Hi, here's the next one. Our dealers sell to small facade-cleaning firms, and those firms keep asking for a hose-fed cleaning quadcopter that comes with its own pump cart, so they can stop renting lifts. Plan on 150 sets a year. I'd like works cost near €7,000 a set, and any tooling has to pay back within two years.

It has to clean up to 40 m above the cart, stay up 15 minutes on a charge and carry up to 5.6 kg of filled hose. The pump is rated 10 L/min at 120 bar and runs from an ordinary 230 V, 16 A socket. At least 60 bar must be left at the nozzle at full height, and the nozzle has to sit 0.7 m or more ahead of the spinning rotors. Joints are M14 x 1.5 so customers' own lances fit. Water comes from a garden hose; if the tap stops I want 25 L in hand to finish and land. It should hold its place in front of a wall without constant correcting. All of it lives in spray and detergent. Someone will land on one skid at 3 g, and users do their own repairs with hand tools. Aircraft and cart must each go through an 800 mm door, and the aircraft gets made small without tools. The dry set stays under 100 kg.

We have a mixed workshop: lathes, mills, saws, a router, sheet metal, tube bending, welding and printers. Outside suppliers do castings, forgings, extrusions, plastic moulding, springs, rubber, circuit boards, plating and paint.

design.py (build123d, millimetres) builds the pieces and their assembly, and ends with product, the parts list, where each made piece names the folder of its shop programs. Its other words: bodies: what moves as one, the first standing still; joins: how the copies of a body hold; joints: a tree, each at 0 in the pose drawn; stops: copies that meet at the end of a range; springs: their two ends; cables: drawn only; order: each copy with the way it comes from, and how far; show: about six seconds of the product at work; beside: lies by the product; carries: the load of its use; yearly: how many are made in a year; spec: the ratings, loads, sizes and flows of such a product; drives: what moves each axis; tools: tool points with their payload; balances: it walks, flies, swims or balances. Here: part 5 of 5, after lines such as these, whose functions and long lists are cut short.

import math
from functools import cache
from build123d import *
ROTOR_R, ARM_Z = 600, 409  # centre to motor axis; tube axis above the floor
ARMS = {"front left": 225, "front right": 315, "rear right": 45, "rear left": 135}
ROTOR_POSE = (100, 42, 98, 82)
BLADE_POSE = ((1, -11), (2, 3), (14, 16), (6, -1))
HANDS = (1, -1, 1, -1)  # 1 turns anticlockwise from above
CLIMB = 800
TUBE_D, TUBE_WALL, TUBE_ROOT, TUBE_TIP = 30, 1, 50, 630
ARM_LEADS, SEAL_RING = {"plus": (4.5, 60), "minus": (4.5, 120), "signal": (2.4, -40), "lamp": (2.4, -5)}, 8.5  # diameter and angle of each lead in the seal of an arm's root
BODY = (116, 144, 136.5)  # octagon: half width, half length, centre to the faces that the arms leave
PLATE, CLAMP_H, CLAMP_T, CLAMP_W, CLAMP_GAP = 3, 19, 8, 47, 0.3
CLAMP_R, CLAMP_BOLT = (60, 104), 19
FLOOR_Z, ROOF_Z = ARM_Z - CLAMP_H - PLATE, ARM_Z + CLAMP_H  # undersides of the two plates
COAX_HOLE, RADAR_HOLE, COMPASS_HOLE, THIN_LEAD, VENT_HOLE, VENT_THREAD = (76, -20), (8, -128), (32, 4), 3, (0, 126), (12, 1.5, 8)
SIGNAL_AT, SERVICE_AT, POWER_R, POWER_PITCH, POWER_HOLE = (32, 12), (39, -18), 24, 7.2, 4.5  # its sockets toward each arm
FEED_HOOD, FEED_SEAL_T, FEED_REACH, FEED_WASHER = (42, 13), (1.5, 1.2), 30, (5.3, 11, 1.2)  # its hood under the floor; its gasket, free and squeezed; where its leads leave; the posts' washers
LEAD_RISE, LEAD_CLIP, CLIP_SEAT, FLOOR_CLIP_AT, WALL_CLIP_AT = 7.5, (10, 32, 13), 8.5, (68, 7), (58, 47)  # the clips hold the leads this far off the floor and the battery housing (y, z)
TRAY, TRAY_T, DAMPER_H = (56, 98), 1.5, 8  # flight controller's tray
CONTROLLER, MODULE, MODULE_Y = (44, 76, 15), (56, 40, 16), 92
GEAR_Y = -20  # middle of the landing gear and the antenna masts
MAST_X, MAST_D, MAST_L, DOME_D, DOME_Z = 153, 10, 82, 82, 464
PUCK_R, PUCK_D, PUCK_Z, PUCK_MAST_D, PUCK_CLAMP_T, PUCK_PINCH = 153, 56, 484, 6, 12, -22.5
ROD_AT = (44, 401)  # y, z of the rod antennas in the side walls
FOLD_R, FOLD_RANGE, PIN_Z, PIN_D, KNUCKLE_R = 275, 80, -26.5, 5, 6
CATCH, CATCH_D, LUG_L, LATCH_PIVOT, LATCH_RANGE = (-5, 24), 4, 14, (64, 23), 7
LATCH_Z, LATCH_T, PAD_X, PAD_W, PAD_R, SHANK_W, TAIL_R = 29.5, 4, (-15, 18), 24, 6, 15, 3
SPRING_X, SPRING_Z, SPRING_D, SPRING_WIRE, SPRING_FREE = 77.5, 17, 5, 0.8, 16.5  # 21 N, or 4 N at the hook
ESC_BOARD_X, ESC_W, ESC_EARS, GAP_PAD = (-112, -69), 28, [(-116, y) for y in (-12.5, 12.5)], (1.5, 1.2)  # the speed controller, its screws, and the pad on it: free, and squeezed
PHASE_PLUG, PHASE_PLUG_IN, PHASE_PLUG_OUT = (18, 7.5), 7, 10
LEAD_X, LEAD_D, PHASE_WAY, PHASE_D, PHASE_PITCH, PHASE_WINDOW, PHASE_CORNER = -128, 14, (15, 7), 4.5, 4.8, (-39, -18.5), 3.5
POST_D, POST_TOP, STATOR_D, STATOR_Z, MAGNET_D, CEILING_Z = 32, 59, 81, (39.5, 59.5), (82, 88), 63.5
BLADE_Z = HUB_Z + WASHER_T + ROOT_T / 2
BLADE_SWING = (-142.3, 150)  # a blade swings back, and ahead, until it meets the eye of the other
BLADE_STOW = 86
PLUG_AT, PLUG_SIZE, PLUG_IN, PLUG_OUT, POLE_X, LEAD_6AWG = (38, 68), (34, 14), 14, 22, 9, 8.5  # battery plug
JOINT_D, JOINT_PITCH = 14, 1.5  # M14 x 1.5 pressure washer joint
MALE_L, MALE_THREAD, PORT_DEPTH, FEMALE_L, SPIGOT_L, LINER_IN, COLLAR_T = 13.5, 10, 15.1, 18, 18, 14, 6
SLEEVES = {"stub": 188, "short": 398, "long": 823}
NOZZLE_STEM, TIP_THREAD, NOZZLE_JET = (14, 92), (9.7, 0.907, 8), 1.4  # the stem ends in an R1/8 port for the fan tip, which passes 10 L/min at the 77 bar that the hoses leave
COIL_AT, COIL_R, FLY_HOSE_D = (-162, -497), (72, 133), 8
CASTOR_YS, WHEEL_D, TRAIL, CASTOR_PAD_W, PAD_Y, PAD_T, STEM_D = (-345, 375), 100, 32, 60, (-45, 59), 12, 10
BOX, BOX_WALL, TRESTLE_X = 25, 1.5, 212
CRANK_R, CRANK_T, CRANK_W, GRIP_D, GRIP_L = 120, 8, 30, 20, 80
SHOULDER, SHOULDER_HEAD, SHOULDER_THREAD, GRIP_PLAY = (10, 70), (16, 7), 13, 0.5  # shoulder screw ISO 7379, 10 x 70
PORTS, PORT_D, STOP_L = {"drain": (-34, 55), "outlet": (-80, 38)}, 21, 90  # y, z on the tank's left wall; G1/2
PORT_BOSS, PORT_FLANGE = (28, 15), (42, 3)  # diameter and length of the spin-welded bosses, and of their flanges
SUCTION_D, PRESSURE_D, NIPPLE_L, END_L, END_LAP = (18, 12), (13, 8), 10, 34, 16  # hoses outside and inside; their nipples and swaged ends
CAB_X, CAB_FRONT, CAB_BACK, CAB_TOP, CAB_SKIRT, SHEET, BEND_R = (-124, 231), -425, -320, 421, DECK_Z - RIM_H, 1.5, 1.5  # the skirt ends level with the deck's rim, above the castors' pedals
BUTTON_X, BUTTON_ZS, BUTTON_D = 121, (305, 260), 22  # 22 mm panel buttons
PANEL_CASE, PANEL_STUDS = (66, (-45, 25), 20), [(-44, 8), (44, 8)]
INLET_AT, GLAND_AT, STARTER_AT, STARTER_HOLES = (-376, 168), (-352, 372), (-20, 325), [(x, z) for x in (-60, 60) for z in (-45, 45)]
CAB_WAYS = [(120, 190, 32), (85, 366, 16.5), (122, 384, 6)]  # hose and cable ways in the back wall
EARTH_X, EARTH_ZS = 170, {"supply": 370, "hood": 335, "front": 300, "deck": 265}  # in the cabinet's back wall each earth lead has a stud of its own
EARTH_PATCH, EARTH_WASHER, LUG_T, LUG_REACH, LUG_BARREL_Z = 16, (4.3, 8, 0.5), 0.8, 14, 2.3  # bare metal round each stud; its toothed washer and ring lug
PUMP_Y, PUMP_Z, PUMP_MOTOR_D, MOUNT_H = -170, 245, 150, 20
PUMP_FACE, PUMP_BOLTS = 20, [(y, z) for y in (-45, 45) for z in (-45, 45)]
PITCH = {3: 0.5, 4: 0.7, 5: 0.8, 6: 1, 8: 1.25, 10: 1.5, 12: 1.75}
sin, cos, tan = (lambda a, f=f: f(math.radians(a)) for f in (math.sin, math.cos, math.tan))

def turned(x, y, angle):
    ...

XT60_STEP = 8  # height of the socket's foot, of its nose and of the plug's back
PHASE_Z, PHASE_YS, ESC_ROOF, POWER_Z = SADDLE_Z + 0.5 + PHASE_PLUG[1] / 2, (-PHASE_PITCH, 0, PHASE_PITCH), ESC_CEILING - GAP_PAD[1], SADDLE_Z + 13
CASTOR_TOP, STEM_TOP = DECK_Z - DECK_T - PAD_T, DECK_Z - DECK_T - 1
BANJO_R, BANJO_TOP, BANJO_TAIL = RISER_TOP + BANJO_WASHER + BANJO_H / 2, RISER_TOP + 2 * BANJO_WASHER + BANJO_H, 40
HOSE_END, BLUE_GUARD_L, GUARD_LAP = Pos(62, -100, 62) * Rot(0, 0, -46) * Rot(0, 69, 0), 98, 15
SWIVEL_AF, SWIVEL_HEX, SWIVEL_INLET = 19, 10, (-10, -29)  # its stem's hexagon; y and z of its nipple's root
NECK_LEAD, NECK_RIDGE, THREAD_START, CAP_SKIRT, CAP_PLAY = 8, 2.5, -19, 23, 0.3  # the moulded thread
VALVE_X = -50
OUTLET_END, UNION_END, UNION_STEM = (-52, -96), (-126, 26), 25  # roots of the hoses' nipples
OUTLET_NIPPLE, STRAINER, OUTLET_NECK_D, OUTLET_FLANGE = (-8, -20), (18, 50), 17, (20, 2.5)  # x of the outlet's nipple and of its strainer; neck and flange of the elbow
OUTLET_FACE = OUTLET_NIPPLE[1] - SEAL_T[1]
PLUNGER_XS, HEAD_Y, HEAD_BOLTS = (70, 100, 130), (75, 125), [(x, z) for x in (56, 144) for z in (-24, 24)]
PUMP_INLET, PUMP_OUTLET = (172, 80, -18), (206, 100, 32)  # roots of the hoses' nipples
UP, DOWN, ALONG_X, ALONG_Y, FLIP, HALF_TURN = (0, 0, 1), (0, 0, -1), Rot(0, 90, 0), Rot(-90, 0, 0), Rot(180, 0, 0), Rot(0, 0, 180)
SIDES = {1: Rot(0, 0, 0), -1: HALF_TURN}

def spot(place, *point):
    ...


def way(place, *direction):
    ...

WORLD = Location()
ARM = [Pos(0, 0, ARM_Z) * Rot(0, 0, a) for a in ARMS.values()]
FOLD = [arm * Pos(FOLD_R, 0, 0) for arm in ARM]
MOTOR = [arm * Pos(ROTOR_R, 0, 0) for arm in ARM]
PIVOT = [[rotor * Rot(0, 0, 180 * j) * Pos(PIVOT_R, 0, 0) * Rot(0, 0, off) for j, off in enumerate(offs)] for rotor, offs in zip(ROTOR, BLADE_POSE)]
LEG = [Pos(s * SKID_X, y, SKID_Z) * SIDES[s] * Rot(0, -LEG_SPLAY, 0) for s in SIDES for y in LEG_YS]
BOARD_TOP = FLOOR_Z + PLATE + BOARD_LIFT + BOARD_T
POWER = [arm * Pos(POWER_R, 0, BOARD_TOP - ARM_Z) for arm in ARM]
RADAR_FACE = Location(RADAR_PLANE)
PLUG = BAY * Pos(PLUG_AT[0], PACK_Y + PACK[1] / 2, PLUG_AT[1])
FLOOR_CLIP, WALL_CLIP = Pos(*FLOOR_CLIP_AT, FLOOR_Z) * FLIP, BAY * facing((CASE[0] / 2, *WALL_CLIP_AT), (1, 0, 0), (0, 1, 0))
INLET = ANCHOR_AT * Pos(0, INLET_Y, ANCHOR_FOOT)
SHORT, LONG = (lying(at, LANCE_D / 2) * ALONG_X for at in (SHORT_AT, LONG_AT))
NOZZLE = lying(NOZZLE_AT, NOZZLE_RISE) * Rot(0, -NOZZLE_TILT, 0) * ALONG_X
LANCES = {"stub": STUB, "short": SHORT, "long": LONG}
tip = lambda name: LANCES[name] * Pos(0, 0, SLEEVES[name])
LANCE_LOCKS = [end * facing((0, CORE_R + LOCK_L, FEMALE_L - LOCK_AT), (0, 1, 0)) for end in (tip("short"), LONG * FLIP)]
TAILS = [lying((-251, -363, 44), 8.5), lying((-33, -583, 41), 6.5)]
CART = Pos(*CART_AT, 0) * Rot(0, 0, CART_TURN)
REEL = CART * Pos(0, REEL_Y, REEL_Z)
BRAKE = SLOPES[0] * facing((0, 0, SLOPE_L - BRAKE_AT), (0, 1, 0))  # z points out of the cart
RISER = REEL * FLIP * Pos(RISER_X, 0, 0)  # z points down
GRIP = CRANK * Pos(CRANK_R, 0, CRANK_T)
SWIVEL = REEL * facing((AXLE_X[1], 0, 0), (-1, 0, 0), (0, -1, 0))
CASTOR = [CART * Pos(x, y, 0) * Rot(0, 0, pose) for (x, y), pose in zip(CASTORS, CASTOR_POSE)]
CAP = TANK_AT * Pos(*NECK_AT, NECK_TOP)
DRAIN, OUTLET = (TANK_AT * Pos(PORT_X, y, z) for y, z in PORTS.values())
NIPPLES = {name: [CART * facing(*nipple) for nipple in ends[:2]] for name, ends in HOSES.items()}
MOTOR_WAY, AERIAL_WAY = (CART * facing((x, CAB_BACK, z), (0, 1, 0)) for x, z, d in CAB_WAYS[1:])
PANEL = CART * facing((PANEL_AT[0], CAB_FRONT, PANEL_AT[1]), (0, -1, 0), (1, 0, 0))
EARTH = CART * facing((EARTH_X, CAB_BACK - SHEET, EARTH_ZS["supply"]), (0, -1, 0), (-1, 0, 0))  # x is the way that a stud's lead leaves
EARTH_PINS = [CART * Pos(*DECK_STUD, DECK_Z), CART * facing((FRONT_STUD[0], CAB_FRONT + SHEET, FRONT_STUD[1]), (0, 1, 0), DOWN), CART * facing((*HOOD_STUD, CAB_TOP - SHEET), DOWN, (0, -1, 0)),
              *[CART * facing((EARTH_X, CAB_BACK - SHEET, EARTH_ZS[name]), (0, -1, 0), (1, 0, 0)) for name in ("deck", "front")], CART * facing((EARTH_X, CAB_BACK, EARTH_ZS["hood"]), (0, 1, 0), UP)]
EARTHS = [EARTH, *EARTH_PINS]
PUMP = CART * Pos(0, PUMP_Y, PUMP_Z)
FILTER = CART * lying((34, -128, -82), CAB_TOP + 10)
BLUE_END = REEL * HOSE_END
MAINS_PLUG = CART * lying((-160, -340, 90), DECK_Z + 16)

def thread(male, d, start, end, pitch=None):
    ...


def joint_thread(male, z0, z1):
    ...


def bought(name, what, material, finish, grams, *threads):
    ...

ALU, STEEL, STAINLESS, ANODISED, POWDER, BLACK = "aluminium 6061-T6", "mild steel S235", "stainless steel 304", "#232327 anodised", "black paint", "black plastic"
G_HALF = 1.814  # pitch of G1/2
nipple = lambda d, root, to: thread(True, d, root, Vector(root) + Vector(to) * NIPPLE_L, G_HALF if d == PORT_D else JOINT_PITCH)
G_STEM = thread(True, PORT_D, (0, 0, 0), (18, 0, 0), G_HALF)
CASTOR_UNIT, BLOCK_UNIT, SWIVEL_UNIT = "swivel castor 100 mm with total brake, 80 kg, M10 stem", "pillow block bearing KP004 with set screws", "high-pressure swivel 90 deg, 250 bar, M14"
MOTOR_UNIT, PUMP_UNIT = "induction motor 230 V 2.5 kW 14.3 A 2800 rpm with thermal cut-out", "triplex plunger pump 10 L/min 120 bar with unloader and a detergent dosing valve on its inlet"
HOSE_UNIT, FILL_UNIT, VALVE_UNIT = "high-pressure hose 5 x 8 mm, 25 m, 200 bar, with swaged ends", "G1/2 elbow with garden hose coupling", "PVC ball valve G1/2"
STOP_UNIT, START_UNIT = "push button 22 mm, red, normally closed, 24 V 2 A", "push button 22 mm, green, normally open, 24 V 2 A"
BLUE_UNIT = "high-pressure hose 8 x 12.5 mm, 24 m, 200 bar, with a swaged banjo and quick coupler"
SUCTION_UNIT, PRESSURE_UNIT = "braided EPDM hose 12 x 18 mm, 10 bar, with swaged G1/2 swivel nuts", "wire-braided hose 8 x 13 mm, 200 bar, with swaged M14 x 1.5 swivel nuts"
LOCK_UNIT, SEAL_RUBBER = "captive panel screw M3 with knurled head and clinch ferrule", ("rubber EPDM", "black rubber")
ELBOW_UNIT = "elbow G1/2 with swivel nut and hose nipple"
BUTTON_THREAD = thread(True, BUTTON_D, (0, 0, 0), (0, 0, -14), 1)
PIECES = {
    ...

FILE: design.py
    **bought("Hose clip", "rubber-lined P-clip DIN 3016, 12 x 12", "stainless steel", "stainless steel", 8),
    **bought("Suction hose", SUCTION_UNIT, "rubber EPDM", "#a9a9b4 plastic", 130), **bought("Feed hose", SUCTION_UNIT, "rubber EPDM", "#a9a9b4 plastic", 130),
    **bought("Suction end", SUCTION_UNIT, "stainless steel", "stainless steel", 35, thread(False, PORT_D, (0, 0, 0), (0, 0, NIPPLE_L), G_HALF)),
    **bought("Pressure hose", PRESSURE_UNIT, "rubber NBR", "black rubber", 80), **bought("Pressure end", PRESSURE_UNIT, "stainless steel", "stainless steel", 30, joint_thread(False, 0, NIPPLE_L)),
    **bought("Blue hose", BLUE_UNIT, "TPU", "#0a84e8 plastic", 2600), **bought("Blue hose guard", BLUE_UNIT, "PVC", BLACK, 12), **bought("Blue hose coupler", BLUE_UNIT, "brass", "brass", 60),
    **bought("Crank washer", "large washer ISO 7093 M6", "steel", "zinc steel", 3),
    **bought("Grip bolt", "shoulder screw ISO 7379 10 x 70, M8", "steel", "zinc steel", 57, thread(True, 8, (0, 0, 0), (0, 0, -SHOULDER_THREAD))),
    **bought("Swivel stem", SWIVEL_UNIT, "stainless steel", "stainless steel", 40, joint_thread(True, 2.5, MALE_THREAD)),
    **bought("Swivel body", SWIVEL_UNIT, "brass", "brass", 55, nipple(JOINT_D, (0, *SWIVEL_INLET), (0, -1, 0))),
    **bought("Tank boss", "spin-weld boss G1/2", "HDPE", "#ececf4 plastic", 7, thread(False, PORT_D, (-PORT_FLANGE[1], 0, 0), (PORT_BOSS[1], 0, 0), G_HALF)),
    **bought("Tank cap", "vented tank lid 130 mm", "PP", "#0b4fc4 plastic", 130),
    **bought("Fill elbow", FILL_UNIT, "PP", "white plastic", 35, thread(True, PORT_D, (0, 0, 6), (0, 0, -14), G_HALF)), **bought("Fill coupling", FILL_UNIT, "ABS", "#f59a12 plastic", 18),
    **bought("Float valve", "float valve G1/2 with inlet filter", "PP", "white plastic", 50, thread(False, PORT_D, (0, 0, 0), (0, 0, -15), G_HALF)),
    **bought("Drain valve", VALVE_UNIT, "PVC", "#4c5260 plastic", 65, G_STEM), **bought("Drain lever", VALVE_UNIT, "ABS", "#0aa6b8 plastic", 20),
    **bought("Tank outlet", "strainer nipple G1/2", "stainless steel", "stainless steel", 90, G_STEM, thread(True, PORT_D, *[(x, 0, 0) for x in OUTLET_NIPPLE], G_HALF)),
    **bought("Outlet elbow", ELBOW_UNIT, "stainless steel", "stainless steel", 130, nipple(PORT_D, (*OUTLET_END, 0), (0, -1, 0))),
    **bought("Outlet nut", ELBOW_UNIT, "stainless steel", "stainless steel", 35, thread(False, PORT_D, (OUTLET_NIPPLE[1] + NIPPLE_L, 0, 0), (OUTLET_FACE, 0, 0), G_HALF)),
    **bought("Outlet washer", "flat sealing washer 13 x 20 x 2", *SEAL_RUBBER, 0.5),
    **bought("Inlet union", "PPR union and elbow G1/2", "PP", "white plastic", 110, thread(True, PORT_D, (0, 0, 0), (UNION_STEM, 0, 0), G_HALF), nipple(PORT_D, (*UNION_END, 0), (0, 1, 0))),
    **bought("Port washer", "flat sealing washer 21 x 32 x 2", "rubber EPDM", "black rubber", 1),
    **bought("Back nut", "back nut G1/2", "PP", "white plastic", 3, thread(False, PORT_D, (0, 0, 0), (0, 0, 6), G_HALF)),
    **bought("Starter box", "IP65 motor starter 230 V 20 A: slow 16 A fuse, contactor, electronic leakage, overload and dry-run relays, 24 V control supply, fail-safe remote receiver", "PC", "light grey plastic", 950,
             *[thread(False, 4, (x, 0, z), (x, -9, z)) for x, z in STARTER_HOLES]),
    **bought("Control panel", "pump controller's panel with display and four keys, 24 V 2 W, IP65", "PC", "#0a8cf0 plastic", 110, *[thread(True, 4, (x, y, 0), (x, y, -10)) for x, y in PANEL_STUDS]),
    **bought("Earth washer", "toothed lock washer DIN 6798 A M4", "stainless steel A2", "stainless steel", 0.15), **bought("Earth lug", "crimp ring lug M4 for 1.5 mm2", "copper", "tin", 0.7),
    **bought("Tie mount", "self-adhesive cable tie mount 20 x 20", "PA6", "light grey plastic", 1),
    **bought("Stop button", STOP_UNIT, "stainless steel", "stainless steel", 30, BUTTON_THREAD), **bought("Stop cap", STOP_UNIT, "PC", "#b5283f plastic", 2),
    **bought("Start button", START_UNIT, "stainless steel", "stainless steel", 30, BUTTON_THREAD), **bought("Start cap", START_UNIT, "PC", "#0c8a78 plastic", 2),
    **bought("Button nut", "ring nut M22 x 1", "brass", "nickel", 5, thread(False, BUTTON_D, (0, 0, 0), (0, 0, 3), 1)),
    **bought("Gland", "cable gland M16 with strain relief", "PA6", "white plastic", 7, thread(True, 16, (0, 0, 0), (0, 0, -8), 1.5)),
    **bought("Gland nut", "gland nut M16 x 1.5", "PA6", "white plastic", 1, thread(False, 16, (0, 0, 0), (0, 0, 4), 1.5)),
    **bought("Mains plug", "moulded earthed mains plug 250 V 16 A", "PVC", BLACK, 55),
    **bought("Whip antenna", "433 MHz whip antenna with magnet foot", "steel", "blackened steel", 25),
    **bought("Foot filter", "foot filter with check valve for 8 mm tube", "PP", "#c9c9d6 plastic", 10),
    **bought("Rubber mount", "rubber bobbin mount 30 x 20 with M6 steel studs", "steel", "black rubber", 35, thread(True, 6, (0, 0, 0), (0, 0, -11)), thread(True, 6, (0, 0, MOUNT_H), (0, 0, MOUNT_H + 17))),
    **bought("Pump motor", MOTOR_UNIT, "aluminium", "#3c3c44 paint", 12000, *[thread(False, 8, (PUMP_FACE, y, z), (PUMP_FACE - 14, y, z)) for y, z in PUMP_BOLTS]),
    **bought("Motor cowl", MOTOR_UNIT, "steel", "white paint", 200), **bought("Motor grille", MOTOR_UNIT, "PP", "#3a3a42 plastic", 50), **bought("Motor rotor", MOTOR_UNIT, "steel", "steel", 4800),
    **bought("Pump case", PUMP_UNIT, "aluminium", "aluminium", 2000, *[thread(False, 6, (x, HEAD_Y[0], z), (x, HEAD_Y[0] - 14, z)) for x, z in HEAD_BOLTS]),
    **bought("Pump crank", PUMP_UNIT, "steel", "steel", 850), **bought("Pump head", PUMP_UNIT, "brass", "brass", 2500, nipple(PORT_D, PUMP_INLET, (0, -1, 0)), nipple(JOINT_D, PUMP_OUTLET, UP)),
}

# ---------------------------------------------------------------- bodies, joints, joins and order
BODIES, JOINS, JOINTS, STOPS, DRIVES, SPRINGS, CABLES = {"frame": []}, [], [], [], [], [], []
STOWED, RELEASED, FOLDED = {}, {}, {}


def named(name, *numbers):
    return [f"{name}-{n}" for n in numbers]


def first(name, count):
    return named(name, *range(1, count + 1))


def ones(*names):
    return [f"{name}-1" for name in names]


def share(name, k, count):
    """The copies of a piece that belong to unit k, which has count of them."""
    return named(name, *range(k * count + 1, (k + 1) * count + 1))


def put(names, direction=None, travel=40, place=WORLD):
    return {"put": [names] if isinstance(names, str) else names, **({"from": way(place, *direction), "travel": travel} if direction else {})}


def aside(name, steps, direction=None, travel=40, place=WORLD):
    return [{"group": name, "steps": steps}, put("@" + name, direction, travel, place)]


def join(kind, a, *others):
    JOINS.extend([a, b, kind] for b in others)


def hinge(name, on, members, place, point, axis, **more):
    BODIES[name] = members
    JOINTS.append({"name": name, "type": "hinge", "on": on, "moves": name, "at": spot(place, *point), "axis": way(place, *axis), **more})


def cable(d, finish, leaves, arrives, *runs):
    """runs: (body, place, point, point, ...); leaves and arrives: its directions in the first and the last place."""
    stops = [(body, Vector(spot(place, *point))) for body, place, *points in runs for point in points]
    legs = [(b - a).normalized() for (_, a), (_, b) in zip(stops, stops[1:])]
    ways = [Vector(way(runs[0][1], *leaves)), *[a + b for a, b in zip(legs, legs[1:])], Vector(way(runs[-1][1], *arrives))]
    CABLES.append({"d": d, "finish": finish, "through": [[body, [round(v, 2) for v in at], [round(v, 4) for v in to.normalized()]] for (body, at), to in zip(stops, ways)]})


X, Y, BACK_X, BACK_Y = (1, 0, 0), (0, 1, 0), (-1, 0, 0), (0, -1, 0)

def arm_steps(k, label):
    """Joints and joins of one arm, and the steps that build it."""
    one, many, arm = (lambda name: f"{name}-{k + 1}"), (lambda name, count: share(name, k, count)), ARM[k]
    fold, latch, rotor = (f"{word} {label}" for word in ("fold", "latch", "rotor"))
    blades = share("Anticlockwise blade" if HANDS[k] > 0 else "Clockwise blade", k // 2, 2)
    outer, inner, washers, pinches = many("Bearing outer ring", 2), many("Bearing inner ring", 2), many("Friction washer", 4), many("Pinch screw", 2)
    clocks, sleeves = many("Clock pin", 4), many("Blade sleeve", 2)
    quarter = (ARMS[label] + 90 - ROTOR_POSE[k] + 180) % 360 - 180  # turns the blade pivots square to the arm
    stow = {rotor: quarter, f"blade 1 {label}": BLADE_STOW - BLADE_POSE[k][0], f"blade 2 {label}": -BLADE_STOW - BLADE_POSE[k][1]}
    STOWED.update(stow), RELEASED.update({latch: LATCH_RANGE}), FOLDED.update({fold: FOLD_RANGE})
    hinge(fold, "aircraft", [*map(one, ("Outer socket", "Latch pin", "Latch spring", "Outer tube", "Motor saddle", "Lead bush", "Motor cap", "Controller housing", "Speed controller", "Lamp", "Motor base", "Stator")),
                          one("Phase plug"), one("Gap pad"), *many("Controller screw", 2), pinches[1], *clocks[2:], *many("Saddle screw", 2), *many("Motor screw", 4), *many("Housing screw", 4), *outer],
          FOLD[k], (0, 0, PIN_Z), Y, range=[0, FOLD_RANGE], after={**stow, latch: LATCH_RANGE}, holds_by=[one("Latch"), one("Catch pin")])
    hinge(latch, fold, [one("Latch")], FOLD[k], (LATCH_PIVOT[0], 0, LATCH_PIVOT[1]), Y, range=[0, LATCH_RANGE])
    hinge(rotor, fold, [*map(one, ("Motor bell", "Magnet ring", "Motor shaft", "Bell spacer", "Bearing spacer", "Retainer", "Retainer screw", "Hub", "Blade clamp")), *inner, *washers,
                        *many("Hub screw", 4), *many("Disc spring", 2), *many("Pivot bush", 2), *many("Pivot bolt", 2)], MOTOR[k], (0, 0, STATOR_Z[0]), UP)
    for j, blade in enumerate(blades):
        ends = sorted(HANDS[k] * angle - BLADE_POSE[k][j] for angle in BLADE_SWING)
        hinge(f"blade {j + 1} {label}", rotor, [blade, sleeves[j]], PIVOT[k][j], (0, 0, BLADE_Z), UP, range=ends, holds_by=[washers[2 * j + 1], blade])
        join("overmould", blade, sleeves[j])
        STOPS.extend({"joint": f"blade {j + 1} {label}", "at": at, "between": [blade, blades[1 - j]]} for at in ends)
    STOPS.extend([{"joint": fold, "at": at, "between": [one("Outer socket"), one("Inner socket")]} for at in (0, FOLD_RANGE)])
    STOPS.extend([{"joint": latch, "at": at, "between": [one("Latch"), one("Outer socket")]} for at in (0, LATCH_RANGE)])
    SPRINGS.append({"copy": one("Latch spring"), "from": [fold, spot(FOLD[k], SPRING_X, 0, SPRING_Z)], "to": [latch, spot(FOLD[k], SPRING_X, 0, LATCH_Z)]})
    DRIVES.append({"joint": rotor, "by": [one("Stator"), one("Magnet ring")], "rated": 3, "peak": 5, "speed": 25500})
    # Both fold sockets are bonded on their tubes too, and pinched shut while the epoxy is wet
    join("clamp", one("Inner tube"), one("Inner socket"), *share("Root clamp", k, 2), *share("Lower clamp", k, 2))
    join("clamp", one("Outer tube"), one("Outer socket"), one("Motor saddle"), one("Motor cap"))  # the motor screws are drawn to 0.7 N m, which holds 18 N m about the tube
    join("press", one("Inner socket"), one("Hinge pin"), one("Catch pin"))
    join("press", one("Outer socket"), one("Latch pin"))
    join("press", one("Motor saddle"), one("Lead bush")), join("press", one("Inner tube"), one("Tube seal")), join("solder", "Distribution board-1", one("Motor socket"))
    for pin, holder in zip(clocks, (f"Root clamp-{2 * k + 1}", *map(one, ("Inner socket", "Outer socket", "Motor saddle")))):
        join("press", holder, pin)
    join("press", one("Motor base"), *outer)
    join("press", one("Motor shaft"), one("Motor bell")), join("press", one("Speed controller"), one("Phase plug"))
    for a, b in (("Stator", "Motor base"), ("Magnet ring", "Motor bell"), ("Gap pad", "Speed controller"), ("Lamp", "Outer tube")):
        join("glue", one(a), one(b))
    puck = aside("compass", [put("Puck clamp-1"), put("Puck mast-1", UP), put("Compass puck-1", UP)], BACK_X, 120, arm) + [put("Puck screw-1", BACK_Y, 20, arm)] if k == 0 else []
    bell = [put(one("Motor bell")), put(one("Motor shaft"), UP, 50), put(one("Magnet ring"), DOWN), put(one("Bell spacer"), DOWN)]
    motor = [put(one("Motor base")), put([outer[0], inner[0]], DOWN, 20), put(one("Bearing spacer"), UP, 30), put([outer[1], inner[1]], UP, 20), put(one("Stator"), UP),
             *aside(f"bell {label}", bell, UP), put(one("Retainer"), DOWN, 15), put(one("Retainer screw"), DOWN, 20), put(one("Hub"), UP, 10), put(many("Hub screw", 4), UP, 20)]
    return [put(one("Inner socket")), put(one("Catch pin"), Y, 25, arm), put(one("Outer socket"), X, 15, arm), put(one("Hinge pin"), Y, 30, arm),
            put(one("Inner tube"), BACK_X, 55, arm), put(clocks[1], DOWN, 10), put(one("Outer tube"), X, 80, arm), put(clocks[2], UP, 10), put(pinches, BACK_Y, 30, arm),
            put(one("Latch spring"), UP, 20), put(one("Latch"), UP, 20), put(one("Latch pin"), Y, 25, arm), *puck, put(one("Tube seal"), BACK_X, 20, arm),
            put(one("Motor saddle"), UP, 20), put([clocks[3], one("Lead bush")], UP, 10), put(one("Motor cap"), DOWN, 20), put(many("Saddle screw", 2), DOWN, 45),
            *aside(f"motor {label}", motor, UP), put(many("Motor screw", 4), DOWN, 50), put(one("Phase plug"), UP, 30),
            {"put": [one("Speed controller")], "path": [way(arm, -PHASE_PLUG_IN - 0.5, 0, 0), [0, 0, 30]]}, put(many("Controller screw", 2), UP, 30), put(one("Gap pad"), UP, 10),
            put(one("Controller housing"), UP, 50), put(many("Housing screw", 4), UP, 50), put(one("Lamp"), X, 15, arm),
            put(washers[::2], UP, 10), *[step for blade, sleeve in zip(blades, sleeves) for step in aside(blade.lower(), [put(sleeve), put(blade, UP, 15)], UP, 20)],
            put(washers[1::2], UP, 10), put(many("Disc spring", 2), UP, 10), put(many("Pivot bush", 2), UP, 20),
            put(one("Blade clamp"), UP, 10), put(many("Pivot bolt", 2), UP, 32)]


def lance_steps(name, near, far):
    """The liner is soldered into the bare sockets of both ends with tin-silver and tested; once cold, the sleeve slides on over a male end and is bonded."""
    sleeve, liner = ones(f"{name.title()} sleeve", f"{name.title()} liner")
    join("solder", liner, near, far)
    join("glue", sleeve, near, far)
    return [put(liner), put(near, DOWN, 20, LANCES[name]), put(far, UP, 20, LANCES[name]), put(sleeve, UP if far.startswith("Male") else DOWN, SLEEVES[name] + 25, LANCES[name])]


def side_steps(i):
    """One side of the landing gear. The legs set the tees while the epoxy cures, and are only screwed and pinched, so that a bent one draws out downward."""
    leg, skid, rail, tees = LEG[2 * i], f"Skid-{i + 1}", f"Side rail-{i + 1}", share("Skid tee", i, 2)
    braces = [f"Brace tee-{i + 1}", f"Mirrored brace tee-{i + 1}"][::-1 if i else 1]
    foams, plugs, legs, screws, nuts = share("Foam sleeve", i, 2), share("Skid plug", i, 2), share("Leg", i, 2), share("Leg screw", i, 4), share("Leg nut", i, 4)
    join("glue", skid, *tees, *foams), join("press", skid, *plugs)
    for brace, tube_, cross in zip(braces, legs, first("Cross tube", 2)):
        join("clamp", brace, tube_), join("glue", brace, cross, rail)
    ends = [step for e, tee, foam, plug in zip((BACK_Y, Y), tees, foams, plugs) for step in (put(tee, e, 170), put(foam, e, 145), put(plug, e, 15))]
    return [put(skid), *ends, put(legs, UP, 35, leg), *aside(f"brace {i + 1}", [put(rail), put(braces[0], BACK_Y, 25), put(braces[1], Y, 25)], UP, 145, leg),
            put(share("Leg socket", i, 2), UP, 35, leg), put(screws, BACK_Y, 35, leg), put(nuts, Y, 10, leg),
            put(share("Brace screw", i, 2), X, 20, leg), put(share("Brace nut", i, 2), BACK_X, 10, leg)]


def mast_steps(i):
    join("glue", f"Mast-{i + 1}", f"Mast foot-{i + 1}", f"Dome antenna-{i + 1}"), join("press", f"Mast bracket-{i + 1}", f"Coax bush-{i + 1}")
    return [put(f"Coax bush-{i + 1}", DOWN, 5), put(f"Mast foot-{i + 1}", UP, 10), put(share("Foot screw", i, 4), UP, 20), put(f"Mast-{i + 1}", UP, 20), put(f"Dome antenna-{i + 1}", UP, 15)]


join("glue", "Cross tube-1", "Shelf seat-1", "Shelf seat-3"), join("glue", "Cross tube-2", "Shelf seat-2", "Shelf seat-4")
join("clamp", "Lance hanger-1", "Stub sleeve-1"), join("press", "Battery housing-1", *first("Door nut", 2)), join("press", "Battery door-1", *first("Door ferrule", 2))
join("glue", "Bottom plate-1", "Radio link-1", "RTK receiver-1"), join("glue", "Controller tray-1", "Flight controller-1"), join("glue", "Battery shelf-1", "Battery slide-1")  # adhesive tape
join("glue", "Battery door-1", "Door pad-1", "Edge trim-1"), join("press", "Battery housing-1", "Clip post-1")
join("press", "Bottom plate-1", *first("Lead seal", 3)), join("press", "Body wall-1", "Lead seal-4")
join("press", "Top plate-1", "Window bush-1", *first("Plate bush", 2))
join("clamp", "Puck clamp-1", "Inner tube-1"), join("glue", "Puck mast-1", "Puck clamp-1", "Compass puck-1")
join("press", "Battery-1", "Battery plug-1"), join("press", "Bend guard-1", "Hose coupler-1"), join("press", "Bend guard-2", "Hose nipple-1")
join("snap", "Female end-1", "Lance ring-1"), join("snap", "Female end-2", "Lance ring-2"), join("glue", "Nozzle body-1", "Nozzle shroud-1"), join("tie", "Flying hose-1", *first("Coil tie", 2))

cross_steps = lambda n: aside(f"cross tube {n}", [put(f"Cross tube-{n}"), put(f"Shelf seat-{n}", BACK_X, 45), put(f"Shelf seat-{n + 2}", X, 45)], DOWN, 10)  # the shelf's holes set the seats while the epoxy is wet
AIRCRAFT_STEPS = [
    put("Battery shelf-1"), put(ones("Lance hanger", "Hose anchor"), DOWN, 10), put(first("Hanger screw", 6), UP, 15), put("Battery slide-1", UP, 10), *cross_steps(1), *cross_steps(2),
    put("O-ring-1", BACK_Y, 130), *aside("stub", lance_steps("stub", "Male end-1", "Male end-2"), BACK_Y, 135), put("Stub screw-1", X, 20), put("O-ring-2", DOWN, 20), put("Quick plug-1", DOWN, 20),
    *aside("battery housing", [put("Battery housing-1"), put(first("Door nut", 2), BACK_Y, 10), put("Clip post-1", BACK_X, 10)], UP, 10), put(first("Seat screw", 8), UP, 110),
    *aside("right legs", side_steps(0), X, 45), *aside("left legs", side_steps(1), BACK_X, 45),
    *aside("bottom plate", [put("Bottom plate-1"), put([*ones("Feed seal", "Vent plug"), *first("Lead seal", 3)], DOWN, 10),
                            put(ones("Feed terminal", "Lead clip"), DOWN, 15), put("Floor clip screw-1", DOWN, 20), put(ones("Feed nut", "Floor clip nut"), UP, 10),  # the battery's leads come with their terminal
                            put(first("Lower clamp", 8), UP, 10), put(first("Lower clamp screw", 16), DOWN, 15),
                            put(first("Standoff", 6) + first("Board spacer", 4) + ["Vent nut-1"], UP, 10), put(first("Standoff screw", 6) + first("Board screw", 4), DOWN, 15),
                            put(first("Mast bracket", 2), DOWN, 10), put(first("Bracket screw", 8), UP, 10)], UP, 10),
    put(first("Socket screw", 12), UP, 25), put("Lead clip-2", X, 10), put("Wall clip screw-1", X, 15), put("Wall gasket-1", UP, 45),
    *aside("body wall", [put("Body wall-1"), *[put(f"Collar ring-{k + 1}", X, 15, arm) for k, arm in enumerate(ARM)], put("Lead seal-4", X, 10, ARM[0]),
                         put("Right rod antenna-1", X, 15), put("Left rod antenna-1", BACK_X, 15), put("Antenna nut-1", BACK_X, 15), put("Antenna nut-2", X, 15),
                         put("Radar bracket-1", BACK_Y, 10), put(first("Nose screw", 2), Y, 15), put(first("Nose nut", 2), BACK_Y, 8), put("Radar-1", UP, 10, RADAR_FACE),
                         put(first("Radar screw", 4), UP, 25, RADAR_FACE), put(first("Radar nut", 4), DOWN, 8, RADAR_FACE)], UP, 80),
    *aside("board", [put("Distribution board-1"), put(first("Motor socket", 4), UP, 10)], UP, 45), put(ones("Radio link", "RTK receiver"), UP, 45),
    put(share("Board screw", 1, 4), UP, 35), put(first("Feed washer", 2), UP, 35), put(first("Feed screw", 2), UP, 35),
    *[step for k, label in enumerate(ARMS) for step in aside(f"arm {label}", arm_steps(k, label), X, 110, ARM[k])],
    put(first("Root clamp", 8), UP, 25), put(first("Clock pin", 16)[::4], UP, 10),
    put(first("Motor plug", 4), UP, 25), *mast_steps(0), *mast_steps(1), put("Wall gasket-2", UP, 10),
    *aside("top plate", [put("Top plate-1"), put([*first("Damper", 4), *first("Plate bush", 2), "Window bush-1"], UP, 15), put(share("Damper nut", 0, 4), DOWN, 10), put("Controller tray-1", UP, 15),
                         put(share("Damper nut", 1, 4), UP, 10), put("Flight controller-1", UP, 10)], UP, 20),
    put(first("Clamp screw", 16), UP, 35), put("Gasket-1", UP, 30), put("Top cover-1", UP, 35), put(first("Cover seal", 6), UP, 20), put(first("Cover screw", 6), UP, 28), put("Battery-1", Y, 220),
    *aside("battery door", [put("Battery door-1"), put("Door pad-1", BACK_Y, 10), put("Edge trim-1", X, 10), *[put([f"Door ferrule-{n}", f"Door screw-{n}"], Y, 10) for n in (1, 2)]], Y, 45), put("Battery plug-1", Y, 25)]

LOOSE_STEPS = [
    *aside("short lance", lance_steps("short", "Male end-3", "Female end-1") + [put("Lance ring-1", UP, 20, SHORT), put("Lance lock-1", UP, 8, LANCE_LOCKS[0])], UP, 20),
    *aside("long lance", lance_steps("long", "Female end-2", "Male end-4") + [put("Lance ring-2", DOWN, 20, LONG), put("Lance lock-2", UP, 8, LANCE_LOCKS[1]), put("O-ring-3", UP, 10, LONG), put("Quick coupler-1", UP, 20, LONG)], UP, 20),
    *aside("nozzle", [put("Nozzle body-1"), put("Nozzle shroud-1", UP, 70, NOZZLE), put("Fan tip-1", UP, 30, NOZZLE), put("O-ring-4", DOWN, 20, NOZZLE), put("Quick plug-2", DOWN, 20, NOZZLE)], UP, 30),
    *aside("flying hose", [put("Flying hose-1"), {"put": first("Coil tie", 2), "in_place": "wound"}], UP, 50),
    *[step for i, end in enumerate(ones("Hose coupler", "Hose nipple")) for step in aside(f"hose end {i + 1}", [put(end), put(f"Bend guard-{i + 1}", BACK_X, 15, TAILS[i])], UP, 20)]]

# the cart: MIG welds, powder coated afterwards
join("weld", "Deck-1", *first("Deck rim", 2), *first("Bearer", 4), *first("Castor pad", 4), *first("Sill", 2), *first("Tank stop", 6), "Handle-1")
join("weld", "Bearer-1", *named("Castor pad", 1, 3)), join("weld", "Bearer-4", *named("Castor pad", 2, 4)), join("weld", "Handle-1", *named("Castor pad", 2, 4))
join("weld", "Handle-1", "Handle bar-1"), join("weld", "Slope-1", "Brake nut-1")
for n in range(1, 5):
    sill, crown, sleeves = f"Sill-{(n + 1) // 2}", f"Crown-{(n + 1) // 2}", share("Crush sleeve", n - 1, 2)
    join("weld", f"Post-{n}", sill, f"Slope-{n}", sleeves[0]), join("weld", crown, f"Slope-{n}", sleeves[1]), join("press", sill, f"Tube plug-{n}")
    hinge(f"castor {n}", "frame", [f"Castor fork-{n}"], CASTOR[n - 1], (0, 0, CASTOR_TOP - 11), UP)
    hinge(f"wheel {n}", f"castor {n}", [f"Castor wheel-{n}"], CASTOR[n - 1], (0, TRAIL, WHEEL_D / 2), X)
for n in (1, 2):
    join("weld", f"Reel flange-{n}", "Reel shaft-1", "Reel drum-1", f"Reel hoop-{n}")
join("press", "Deck-1", *first("Deck nut", 4), "Earth pin-1"), join("press", "Cabinet front-1", "Earth pin-2"), join("press", "Pump hood-1", "Earth pin-3")
join("press", "Cabinet-1", "Earth stud-1", *named("Earth pin", 4, 5, 6))
join("rests", "Tank-1", "Deck-1"), join("rests", "Foot filter-1", "Pump hood-1"), join("magnet", "Whip antenna-1", "Slope-3")
join("press", "Cabinet-1", "Coax bush-3", *first("Clinch nut", 6)), join("press", "Blue hose guard-1", "Blue hose-1", "Blue hose coupler-1"), join("rests", "Mains plug-1", "Deck-1")
join("crimp", "Banjo-1", "Blue hose-1"), join("clamp", "Hose clip-1", "Blue hose-1"), join("weld", "Tank-1", *first("Tank boss", 2)), join("glue", "Pump hood-1", "Tie mount-1")
HOSE_ENDS = {"suction": share("Suction end", 0, 2), "feed": share("Suction end", 1, 2), "pressure": first("Pressure end", 2)}
for name, ends in HOSE_ENDS.items():
    join("crimp", f"{name.title()} hose-1", *ends)
hinge("reel", "frame", [*ones("Reel shaft", "Reel drum", "Riser", "Blue hose", "Blue hose guard", "Blue hose coupler", "Crank", "Crank washer", "Crank screw", "Grip bolt", "Swivel stem"), "O-ring-5",
                        *ones("Banjo", "Banjo bolt", "Hose clip", "Clip screw", "Clip nut"), *first("Banjo washer", 2),
                        *first("Reel flange", 2), *first("Reel hoop", 2), *first("Pillow ring", 2), *first("Set screw", 2)], REEL, (0, 0, 0), X, after={"brake": 360}, holds_by=["Brake screw-1", "Reel flange-1"])
hinge("brake", "frame", ["Brake screw-1"], BRAKE, (0, 0, -BOX / 2), UP, type="screw", pitch=PITCH[8], range=[0, 16 * 360], comes_out=True)
hinge("crank grip", "reel", ["Crank grip-1"], GRIP, (0, 0, GRIP_L / 2), UP)
hinge("pump", "frame", ones("Motor rotor", "Pump crank"), PUMP, (0, 0, 0), X)
hinge("drain", "frame", ["Drain lever-1"], DRAIN, (VALVE_X, 0, 0), UP, range=[0, 90], holds_by=ones("Drain lever", "Drain valve"))  # the ball is gripped by its seats
DRIVES.append({"joint": "pump", "by": ones("Pump motor", "Motor rotor"), "rated": 8.5, "peak": 19, "speed": 16800})

on_cart = lambda names, direction, travel=40: put(names, direction, travel, CART)
earth = lambda *numbers: [put(f"Earth {word}-{n}", UP, 12, EARTHS[n - 1]) for n in numbers for word in ("washer", "lug", "nut")]
plumb = lambda name: [*[put(end, UP, NIPPLE_L + 5, at) for end, at in zip(HOSE_ENDS[name], NIPPLES[name])], {"put": [f"{name.title()} hose-1"], "in_place": "threaded"}]
CART_STEPS = [
    put("Deck-1"), put(first("Deck nut", 4) + ["Earth pin-1"], DOWN, 15), on_cart("Deck rim-1", BACK_Y), on_cart("Deck rim-2", Y), put(first("Bearer", 4), DOWN, 30), put(first("Castor pad", 4), DOWN, 30),
    put(first("Sill", 2) + first("Tank stop", 6), UP),
    put(first("Post", 4), UP), put(first("Slope", 4), UP), put(first("Crown", 2), UP), on_cart("Brake nut-1", X, 15),
    on_cart(first("Crush sleeve", 8)[::2], X, 30), put(first("Crush sleeve", 8)[1::2], UP, 30), on_cart(named("Tube plug", 1, 3), BACK_Y, 15), on_cart(named("Tube plug", 2, 4), Y, 15),
    *aside("handle", [put("Handle-1"), on_cart("Handle bar-1", Y)], UP),
    *[put([f"Castor {word}-{n}" for word in ("head", "fork", "wheel")], DOWN, 20) for n in range(1, 5)], put(first("Rubber mount", 4), UP, 15), put(share("Mount nut", 1, 4), DOWN, 15),
    {"put": ones("Pump motor", "Motor cowl", "Motor grille", "Motor rotor"), "path": [[0, 0, 20], way(CART, 85, 0, 0), [0, 0, 500]]}, put(first("Mount nut", 4), UP, 15),
    *aside("pump", [put(ones("Pump case", "Pump crank")), on_cart("Pump head-1", Y, 10), on_cart(first("Head bolt", 4), Y, 65)], X, 240, CART), on_cart(first("Pump screw", 4), X, 21),
    {"group": "cabinet", "steps": [put("Cabinet-1"), on_cart(named("Clinch nut", 1, 2), X, 10), on_cart(named("Clinch nut", 3, 4), BACK_X, 10), put(named("Clinch nut", 5, 6), DOWN, 10),
                       on_cart(["Earth stud-1", *named("Earth pin", 4, 5)], Y, 15), on_cart("Earth pin-6", BACK_Y, 15), *earth(1, 5, 6, 7),
                       on_cart("Starter box-1", BACK_Y, 100), on_cart(first("Starter screw", 4) + ["Gland-2", "Coax bush-3"], Y, 25), on_cart("Gland nut-2", BACK_Y, 15),
                       on_cart(ones("Gland", "Inlet union"), BACK_X, 30), on_cart("Gland nut-1", X, 10), on_cart("Back nut-1", X, 30)]},
    {"put": ["@cabinet"], "path": [[0, 0, 15], way(CART, 0, -130, 0)]}, put(named("Panel screw", 7, 8), UP, 15), *earth(2), *plumb("feed"),
    *aside("cabinet front", [put("Cabinet front-1"), on_cart("Earth pin-2", BACK_Y, 15), *earth(3), on_cart("Control panel-1", BACK_Y, 25), on_cart(first("Panel nut", 2), Y, 15),
                             on_cart(ones("Stop button", "Stop cap"), BACK_Y), on_cart(ones("Start button", "Start cap"), BACK_Y), on_cart(first("Button nut", 2), Y)], BACK_Y, 115, CART),
    on_cart(named("Panel screw", 1, 2), BACK_X, 15), on_cart(named("Panel screw", 3, 4), X, 15), put("Mains plug-1", UP, 400),
    *aside("hood", [put("Pump hood-1"), put("Earth pin-3", UP, 15), *earth(4)], UP, 400), put(named("Panel screw", 5, 6, 9, 10), UP, 15),
    put("Guide bar-1", UP, 200), on_cart("Guide screw-1", BACK_X, 45), on_cart("Guide screw-2", X, 45), put("Foot filter-1", UP, 20), put("Tie mount-1", UP, 5),
    *aside("tank", [put("Tank-1"), on_cart(first("Tank boss", 2), BACK_X, 20), on_cart(first("Port washer", 2), BACK_X, 10), on_cart("Tank outlet-1", BACK_X, 55),
                    on_cart(ones("Drain valve", "Drain lever"), BACK_X, 25), on_cart("Outlet washer-1", BACK_X, 10), on_cart(ones("Outlet elbow", "Outlet nut"), BACK_X, 15),
                    {"group": "cap", "steps": [put("Tank cap-1"), put(ones("Fill elbow", "Fill coupling"), UP, 25), put("Float valve-1", DOWN, 30)]},
                    {"put": ["@cap"], "path": [[0, 0, 2 * NECK_LEAD], [0, 0, 70]], "lead": NECK_LEAD, "at": spot(CAP, 0, 0, 0)}], UP, 60), *plumb("suction"),
    *aside("reel", [put("Reel shaft-1"), on_cart("Reel flange-2", X, 60), on_cart("Reel drum-1", BACK_X, 430), on_cart("Reel flange-1", BACK_X, 70), on_cart("Reel hoop-1", BACK_X, 20),
                    on_cart("Reel hoop-2", X, 20), put("Riser-1", DOWN, 85), put("Banjo washer-1", DOWN, 10), put("Banjo-1", DOWN, 20), put("Banjo washer-2", DOWN, 10), put("Banjo bolt-1", DOWN, 30),
                    on_cart("Hose clip-1", BACK_X, 10), on_cart("Clip screw-1", BACK_X, 15), on_cart("Clip nut-1", X, 15), {"put": ["Blue hose-1"], "in_place": "wound"},
                    put("Blue hose guard-1", X, 20, BLUE_END), put("Blue hose coupler-1", X, 15, BLUE_END),
                    on_cart(["Pillow block-1", "Pillow ring-1"], BACK_X, 45), on_cart(["Pillow block-2", "Pillow ring-2"], X, 30), put(first("Set screw", 2), UP, 20)], UP, 230),
    put(first("Block bolt", 4), UP, 50), *[{"put": share("Block nut", i, 2), "path": [[0, 0, -14], way(CART, s * 60, 0, 0)]} for i, s in enumerate((-1, 1))],
    on_cart("O-ring-5", X, 25), on_cart(ones("Swivel stem", "Swivel body"), X, 25), *plumb("pressure"),
    on_cart("Crank-1", BACK_X, 10), on_cart("Crank washer-1", BACK_X, 10), on_cart("Crank screw-1", BACK_X, 15), on_cart("Crank grip-1", BACK_X, 10), on_cart("Grip bolt-1", BACK_X, 90),
    on_cart("Brake screw-1", BACK_X, 55), on_cart("Whip antenna-1", X, 10)]


def members(steps):
    return [name for step in steps for name in (members(step["steps"]) if "group" in step else step["put"]) if name[0] != "@"]


BODIES["aircraft"] = [name for name in members(AIRCRAFT_STEPS) if not any(name in body for body in BODIES.values())]
JOINTS.insert(0, {"name": "flight", "type": "slide", "on": "frame", "moves": "aircraft", "at": [0, GEAR_Y, 0], "axis": [-sin(30), 0, cos(30)], "range": [0, CLIMB], "loose": True})

# Aircraft rails
#   51.8 V (58.8 full), 62 A in hover, 120 A lasting, 230 A for 10 s: battery with its slow 150 A fuse, 180 A anti-spark plug, two clipped 6 AWG leads, 200 A terminal in the floor, distribution board; from each of
#       its four XT60 sockets two 12 AWG leads to a speed controller (80 A), and from that three 12 AWG phase leads to the stator (58 A peak). The rotors have no brake or encoder.
#       The arms' leads are threaded from the root and end in bullet plugs, which pass the saddle's bush one by one; the phase leads end in one keyed plug.
#   12 V 1 A, four times, from 100 V converters on the board, each behind a 1 A fuse and a 60 V suppressor of its own: four lamps and the radar (0.55 A); the radio link (0.7 A);
#       and the flight controller's two supply inputs, either of which carries it alone (0.7 A, with the RTK receiver and the compass on its 5 V outlet). No 1 A contact carries over 0.35 A.
#   Signals: the flight controller's four throttle outputs and its CAN pair cross the board to the arms' and the radar's sockets; radio link, RTK receiver and
#       compass have serial leads; four coaxial leads reach the antennas. The pilot's stop switch cuts the throttles; a lost link starts a landing.
# Cart rail
#   230 V 16 A: mains cord, starter box (fuse, leakage and overload relays, contactor), pump motor. The contactor holds itself in. The start button or the pilot's remote pulls it in;
#       the stop button and the remote receiver's stop contact lie in series with its 24 V coil, and that contact also opens when the remote's signal is lost.
#       The pump gives what the nozzle passes, 10 L/min at 120 bar: 2.35 kW at the shaft, 2.95 kW and 13.5 A from the mains (15 A at 207 V), on a 3 x 1.5 mm2 cord.
#       The control panel shows current and trips, and resets the relays. The supply's earth has a stud and nut to itself; from three more studs of the cabinet a lead runs to the frame, the front panel and the hood.
RED_LEAD, BLACK_LEAD, CLEAR_TUBE, COAX_D = "#c8141e rubber", "black rubber", "clear", 2.8
SOCKET_Z, CONTROLLER_Z = FLOOR_Z + PLATE + MODULE[2] / 2, ROOF_Z + PLATE + DAMPER_H + TRAY_T + CONTROLLER[2] / 2
JST_Z, XT60_Z, PORT_Y, NEAR_Y, FAR_Y = BOARD_TOP + 2.5 - ARM_Z, 2.5 * XT60_STEP, CONTROLLER[1] / 2 - 3, MODULE_Y - MODULE[1] / 2 + 3, MODULE_Y + MODULE[1] / 2 - 3
aboard = lambda *points: ("aircraft", WORLD, *points)
on_deck = lambda *points: ("frame", CART, *points)
service = lambda k: ("aircraft", ARM[k], (*SERVICE_AT, JST_Z))
through_floor = lambda at: [(*at, FLOOR_Z + z) for z in (6, 3, -1, -3)]

for k, label in enumerate(ARMS):
    def down_arm(lead):
        """Through the root's seal; two and a half loose turns in the inner tube give the 35 mm that the fold draws out."""
        angle = ARM_LEADS[lead][1]
        return (("aircraft", ARM[k], *[(TUBE_ROOT + x, *turned(SEAL_RING, 0, angle)) for x in (-2, 2, 10, 15)]),
                ("aircraft", FOLD[k], *[(-190 + 15 * n, *turned(SEAL_RING, 0, angle + 45 + 90 * n)) for n in range(10)], (-32, *turned(7, 0, angle + 205)), (-5, *turned(6, 0, angle + 190))),
                (f"fold {label}", FOLD[k], *[(x, *turned(6, 0, angle + 180)) for x in (20, 80, 135)]))
    at_motor = lambda *points: (f"fold {label}", MOTOR[k], *points)
    for lead, y, finish in (("plus", POWER_PITCH / 2, RED_LEAD), ("minus", -POWER_PITCH / 2, BLACK_LEAD)):
        cable(ARM_LEADS[lead][0], finish, X, X, ("aircraft", POWER[k], (7, y, XT60_Z)), *down_arm(lead),
              at_motor((LEAD_X - 18, -y, -4), (LEAD_X, -y, 13), (LEAD_X + 0.5, -y, 21), (ESC_BOARD_X[0], -y, POWER_Z)))
    from_board = lambda y: ("aircraft", ARM[k], (SIGNAL_AT[0] + 3, SIGNAL_AT[1] + y, JST_Z))
    cable(ARM_LEADS["signal"][0], "light grey plastic", X, X, from_board(-1.3), *down_arm("signal"), at_motor((LEAD_X - 16, 0, 3), (LEAD_X - 3, 0, 15), (LEAD_X - 3, 0, 26), (ESC_BOARD_X[0], 0, ESC_ROOF - 1.8)))
    cable(ARM_LEADS["lamp"][0], BLACK_LEAD, X, X, from_board(1.3), *down_arm("lamp"), at_motor((LEAD_X, -9, 0), (-60, -5, -6), (TUBE_TIP - ROTOR_R - 10, 0, 0)))
    for y in PHASE_YS:
        cable(PHASE_D, BLACK_LEAD, X, UP, at_motor((ESC_BOARD_X[1] + 2, y, PHASE_Z), (ESC_BOARD_X[1] + PHASE_PLUG_OUT, y, PHASE_Z), (-50, y, PHASE_Z - 0.7), (-41, y, PHASE_Z - 0.7), (-32, y, PHASE_Z + 3.2), (-28, y, STATOR_Z[0] - 3)))

# the battery's leads: round the door's trim with slack to unplug, through the clip on the housing, under the rear leg's socket, and through the clip under the floor
DOOR_LOOPS = {1: [(57, 141, 334), (81, 152, 334), (107, 142, 328), (120, 113, 327), (115, 95, 326), (96, 77, 326)], -1: [(40, 150, 332), (74, 164, 324), (105, 148, 315), (119, 114, 309), (113, 93, 308), (97, 78, 308)]}
SIDE_LOOPS = {1: [(98, 29, 327), (106, 15, 341), (105, 11, 361), (92, 13, 376)], -1: [(99, 22, 310), (111, 0, 327), (113, -5, 357), (98, -6, 374)]}
for s, finish in ((1, RED_LEAD), (-1, BLACK_LEAD)):
    y, half = POLE_X * s, LEAD_CLIP[0] / 2
    cable(LEAD_6AWG, finish, Y, BACK_X, ("aircraft", PLUG, *[(y, v, 0) for v in (-PLUG_IN, PLUG_OUT - 2, PLUG_OUT + 1)]), aboard(*DOOR_LOOPS[s]),
          ("aircraft", WALL_CLIP, *[(x, y, LEAD_RISE) for x in (half, 0, -half)]), aboard(*SIDE_LOOPS[s]),
          ("aircraft", FLOOR_CLIP, *[(x, -y, LEAD_RISE) for x in (half + 2, 0, -half)]), aboard(*[(x, y, FLOOR_Z - LEAD_RISE) for x in (FEED_REACH, 0)]))
for k, s in ((2, 1), (0, -1)):  # the flight controller's two supplies; the first also carries its signals
    cable(4, BLACK_LEAD, UP, (0, -s, 0), service(k), aboard(*[(s * x, s * y, z) for x, y, z in ((33, 7, 421), (32, 4, 432), (35, 12, 447), (40, 36, 451), (29, 58, 449), (13, 48, CONTROLLER_Z), (13, PORT_Y, CONTROLLER_Z))]))
cable(2.4, BLACK_LEAD, UP, Y, service(3), aboard((-9, 50, 412), (0, 66, 404), (0, NEAR_Y, SOCKET_Z)))  # radio link's supply
cable(3, BLACK_LEAD, Y, BACK_Y, aboard((0, FAR_Y, SOCKET_Z), (0, 124, 407), (0, 106, 420), (0, 88, 436), (0, 62, 447), (0, PORT_Y, CONTROLLER_Z)))  # radio link's data
cable(3, BLACK_LEAD, BACK_Y, Y, aboard((0, -FAR_Y, SOCKET_Z), (0, -124, 409), (0, -106, 420), (0, -88, 436), (0, -62, 447), (0, -PORT_Y, CONTROLLER_Z)))  # RTK receiver
cable(THIN_LEAD, BLACK_LEAD, UP, UP, service(1), aboard((12, -58, 414), (9, -108, 414), (RADAR_HOLE[0], -125, 405), *through_floor(RADAR_HOLE), (6, -142, 374)), ("aircraft", RADAR_FACE, (0, 0, -16), (0, 0, 0)))  # radar
cable(THIN_LEAD, BLACK_LEAD, DOWN, Y, ("aircraft", ARM[0], (PUCK_R, 12, PUCK_Z + 3 - ARM_Z), (PUCK_R, 14, 45), (PUCK_R + 2, 28, 17), *[(BODY[2] + x, *COMPASS_HOLE) for x in (6, 1, -3, -7)], (CLAMP_R[1] + 4, 35, 7)),
      aboard((-22, -86, 418), (-4, -98, 423), (8, -92, 434), (12, -66, 447), (13, -PORT_Y, CONTROLLER_Z)))  # compass

for s in SIDES:
    cable(2, "#b98a5a plastic", Y, (s, 0, 0), aboard((13 * s, FAR_Y, SOCKET_Z), (23 * s, 121, SOCKET_Z), (36 * s, 108, 396), (42 * s, 76, 392), (58 * s, 58, 392), (76 * s, 42, 393),
                                                     (94 * s, ROD_AT[0], 400), ((BODY[0] - 8) * s, *ROD_AT)))
    cable(COAX_D, BLACK_LEAD, BACK_Y, UP, aboard((13 * s, -FAR_Y, SOCKET_Z), (23 * s, -122, SOCKET_Z), (35 * s, -106, 396), (42 * s, -76, 392), (58 * s, -58, 392), (72 * s, -42, 399), (COAX_HOLE[0] * s, -29, 402),
                                                 *through_floor((COAX_HOLE[0] * s, COAX_HOLE[1])), (88 * s, GEAR_Y, 375), (143 * s, GEAR_Y, 373),
                                                 (MAST_X * s, GEAR_Y, FLOOR_Z - 4), (MAST_X * s, GEAR_Y, FLOOR_Z + 8), (MAST_X * s, GEAR_Y, FLOOR_Z + 2 + MAST_L)))

STARTER_X, WAY = (STARTER_AT[0] - 75, STARTER_AT[0] + 75), [(x, CAB_BACK, z) for x, z, d in CAB_WAYS]
hank = [(-216 + r * cos(a), -338 + 0.25 * r * sin(a) + a / 40, 415 + r * sin(a)) for a in range(210, -980, -60) for r in [44 - a / 45]]
cable(9, BLACK_LEAD, BACK_X, X, on_deck((STARTER_X[0], *GLAND_AT), (CAB_X[0] - 26, *GLAND_AT), (-206, -346, 374), *hank, (-148, -384, 410), (-142, -390, 320), (-150, -384, 240), (-160, -349, 200)),
      ("frame", MAINS_PLUG, (-10, 0, 10), (0, 0, 0)))  # mains cord
cable(9, BLACK_LEAD, X, BACK_X, on_deck((STARTER_X[1], -372, WAY[1][2])), ("frame", MOTOR_WAY, (0, 0, -22), (0, 0, 0), (0, 0, 28)), on_deck((76, -236, 356), (36, -176, 340), (-10, PUMP_Y, 338)))  # pump motor
EARTH_LEAD, LUG_Z = "#7fb518 plastic", EARTH_WASHER[2] + LUG_BARREL_Z
from_lug = lambda place, order=1: ("frame", place, *[(x, 0, LUG_Z) for x in (LUG_REACH - 6, LUG_REACH + 2)][::order])
cable(3, EARTH_LEAD, X, BACK_X, on_deck((STARTER_X[1], -384, 380), (110, -376, 374), (136, -336, 370)), from_lug(EARTH, -1))
for panel, stud, points in ((0, 3, [(160, -398, 160), (200, -376, 215), (204, -338, 260)]), (1, 4, [(201, -410, 300), (210, -372, 286), (204, -336, 297)]), (2, 5, [(EARTH_X, -276, 406), (EARTH_X, -308, 378)])):
    cable(3, EARTH_LEAD, X, BACK_X, from_lug(EARTH_PINS[panel]), on_deck(*points), from_lug(EARTH_PINS[stud], -1))
cable(4, BLACK_LEAD, X, BACK_X, ("frame", PANEL, (PANEL_CASE[0] / 2, -10, -12)), on_deck((58, -412, 295), (80, -392, 295), (STARTER_X[1], -372, 295)))  # control panel
for z in BUTTON_ZS:
    cable(5, BLACK_LEAD, X, BACK_Y, on_deck((STARTER_X[1], -350, z + 8), (100, -352, z + 4), (BUTTON_X, -376, z), (BUTTON_X, CAB_FRONT + 32, z)))
cable(3, BLACK_LEAD, DOWN, BACK_X, on_deck((226.5, -240.5, 539), (231, -248, 490), (214, -268, 428), (196, -276, 396), (140, -284, 386)), ("frame", AERIAL_WAY, (0, 0, 12), (0, 0, 0), (0, 0, -12)),
      on_deck((104, -350, 381), (STARTER_X[1], -352, 378)))  # remote receiver's antenna

# Water: tank, strainer, suction hose, union, pump, unloader, swivel, reel shaft, blue hose; in use on through the flying hose, the anchor and the lance.
cable(9, CLEAR_TUBE, X, X, ("frame", FILTER, (72, 0, 0)),  # detergent pick-up, lying loose; in use it is pushed on the pump's dosing valve
      on_deck((60, -253, 438), (87, -310, 470), (130, -340, 466), (195, -339, 450), (244, -330, 436), (259, -361, 410), (275, -403, 380), (309, -430, 352), (322, -398, 312), (290, -372, 312),
              (262, -392, 345), (238, -434, 380), (160, -440, 410), (78, -440, 430), (17, -405, 450), (-1, -342, 470), (35, -272, 459), (111, -237, 428), (176, -242, 426)))
cable(FLY_HOSE_D, "#151518 plastic", Y, X, ("frame", WORLD, (-288, -502, 18), (-293, -441, 12)), ("frame", TAILS[0], (0, 0, 0), (GUARD_LAP, 0, 0)))
cable(FLY_HOSE_D, "#151518 plastic", X, X, ("frame", WORLD, (-178, -622, 18), (-115, -627, 8)), ("frame", TAILS[1], (0, 0, 0), (GUARD_LAP, 0, 0)))

THRUST, PRESSURE = 135, 120
SPREAD = {**dict.fromkeys([*STOWED, *RELEASED], 0), "rotor front right": 120, "brake": 360}
AT_WORK = {**{f"rotor {label}": SPREAD[f"rotor {label}"] + 1440 * hand for label, hand in zip(ARMS, HANDS)}, "flight": CLIMB, "pump": 2160, "reel": 360, "crank grip": 360}

product = {
    "name": "Hose-fed cleaning quadcopter with pump cart",
    "yearly": 150,
    "pieces": PIECES, "bodies": BODIES, "joins": JOINS, "joints": JOINTS, "stops": STOPS, "springs": SPRINGS, "drives": DRIVES, "cables": CABLES,
    "order": CART_STEPS + aside("aircraft", AIRCRAFT_STEPS, UP, 50) + LOOSE_STEPS,
    "balances": True,
    "beside": members(LOOSE_STEPS[:1] + LOOSE_STEPS[6:]),
    "tools": [{"on": "Male end-2", "at": spot(tip("stub"), 0, 0, COLLAR_T + MALE_L), "payload_kg": 0.8},  # the two lances and the nozzle
              {"on": "Quick plug-1", "at": spot(INLET, 0, 0, -22), "payload_kg": 5.6}],  # both hoses, full
    "show": [{"move": {**STOWED, **RELEASED}, "seconds": 0.8}, {"move": FOLDED, "seconds": 0.8}, {"move": dict.fromkeys(FOLDED, 0), "seconds": 0.8}, {"move": SPREAD, "seconds": 0.8},
             {"move": AT_WORK, "seconds": 3.5, "steady": True}],
    "carries": [{"on": ["Deck-1"], "newtons": 420}],
    "spec": {"grams": 88500,
             "volts": 230, "watts": 2950,  # the cart's pump
             "mates": [["Male end-2", "M14x1.5"], ["Female end-1", "M14x1.5"]],
             "loads": [*[{"on": f"Motor base-{k + 1}", "newtons": THRUST, "way": list(UP)} for k in range(len(ARMS))], {"on": "Quick plug-1", "newtons": 55, "way": list(DOWN)},
                       *[{"in": name, "bar": PRESSURE} for name in ones("Hose anchor", "Stub liner", "Nozzle body", "Reel shaft")]],
             "flows": [{"of": "water", "bar": PRESSURE, "in": spot(INLET, 0, 0, -21), "out": spot(tip("stub"), 0, 0, COLLAR_T + MALE_L - 1), "bore": 5.5},
                       {"of": "water", "bar": PRESSURE, "in": spot(SWIVEL, 0, SWIVEL_INLET[0] - NIPPLE_L + 1, SWIVEL_INLET[1]), "out": spot(RISER, 0, END_LAP + 1 - BANJO_TAIL, BANJO_R), "bore": 5.5},
                       {"of": "water", "bar": PRESSURE, "in": spot(NOZZLE, 0, 0, -21), "out": spot(NOZZLE, 0, 0, NOZZLE_STEM[1] + 3), "bore": 5.5}]},
}
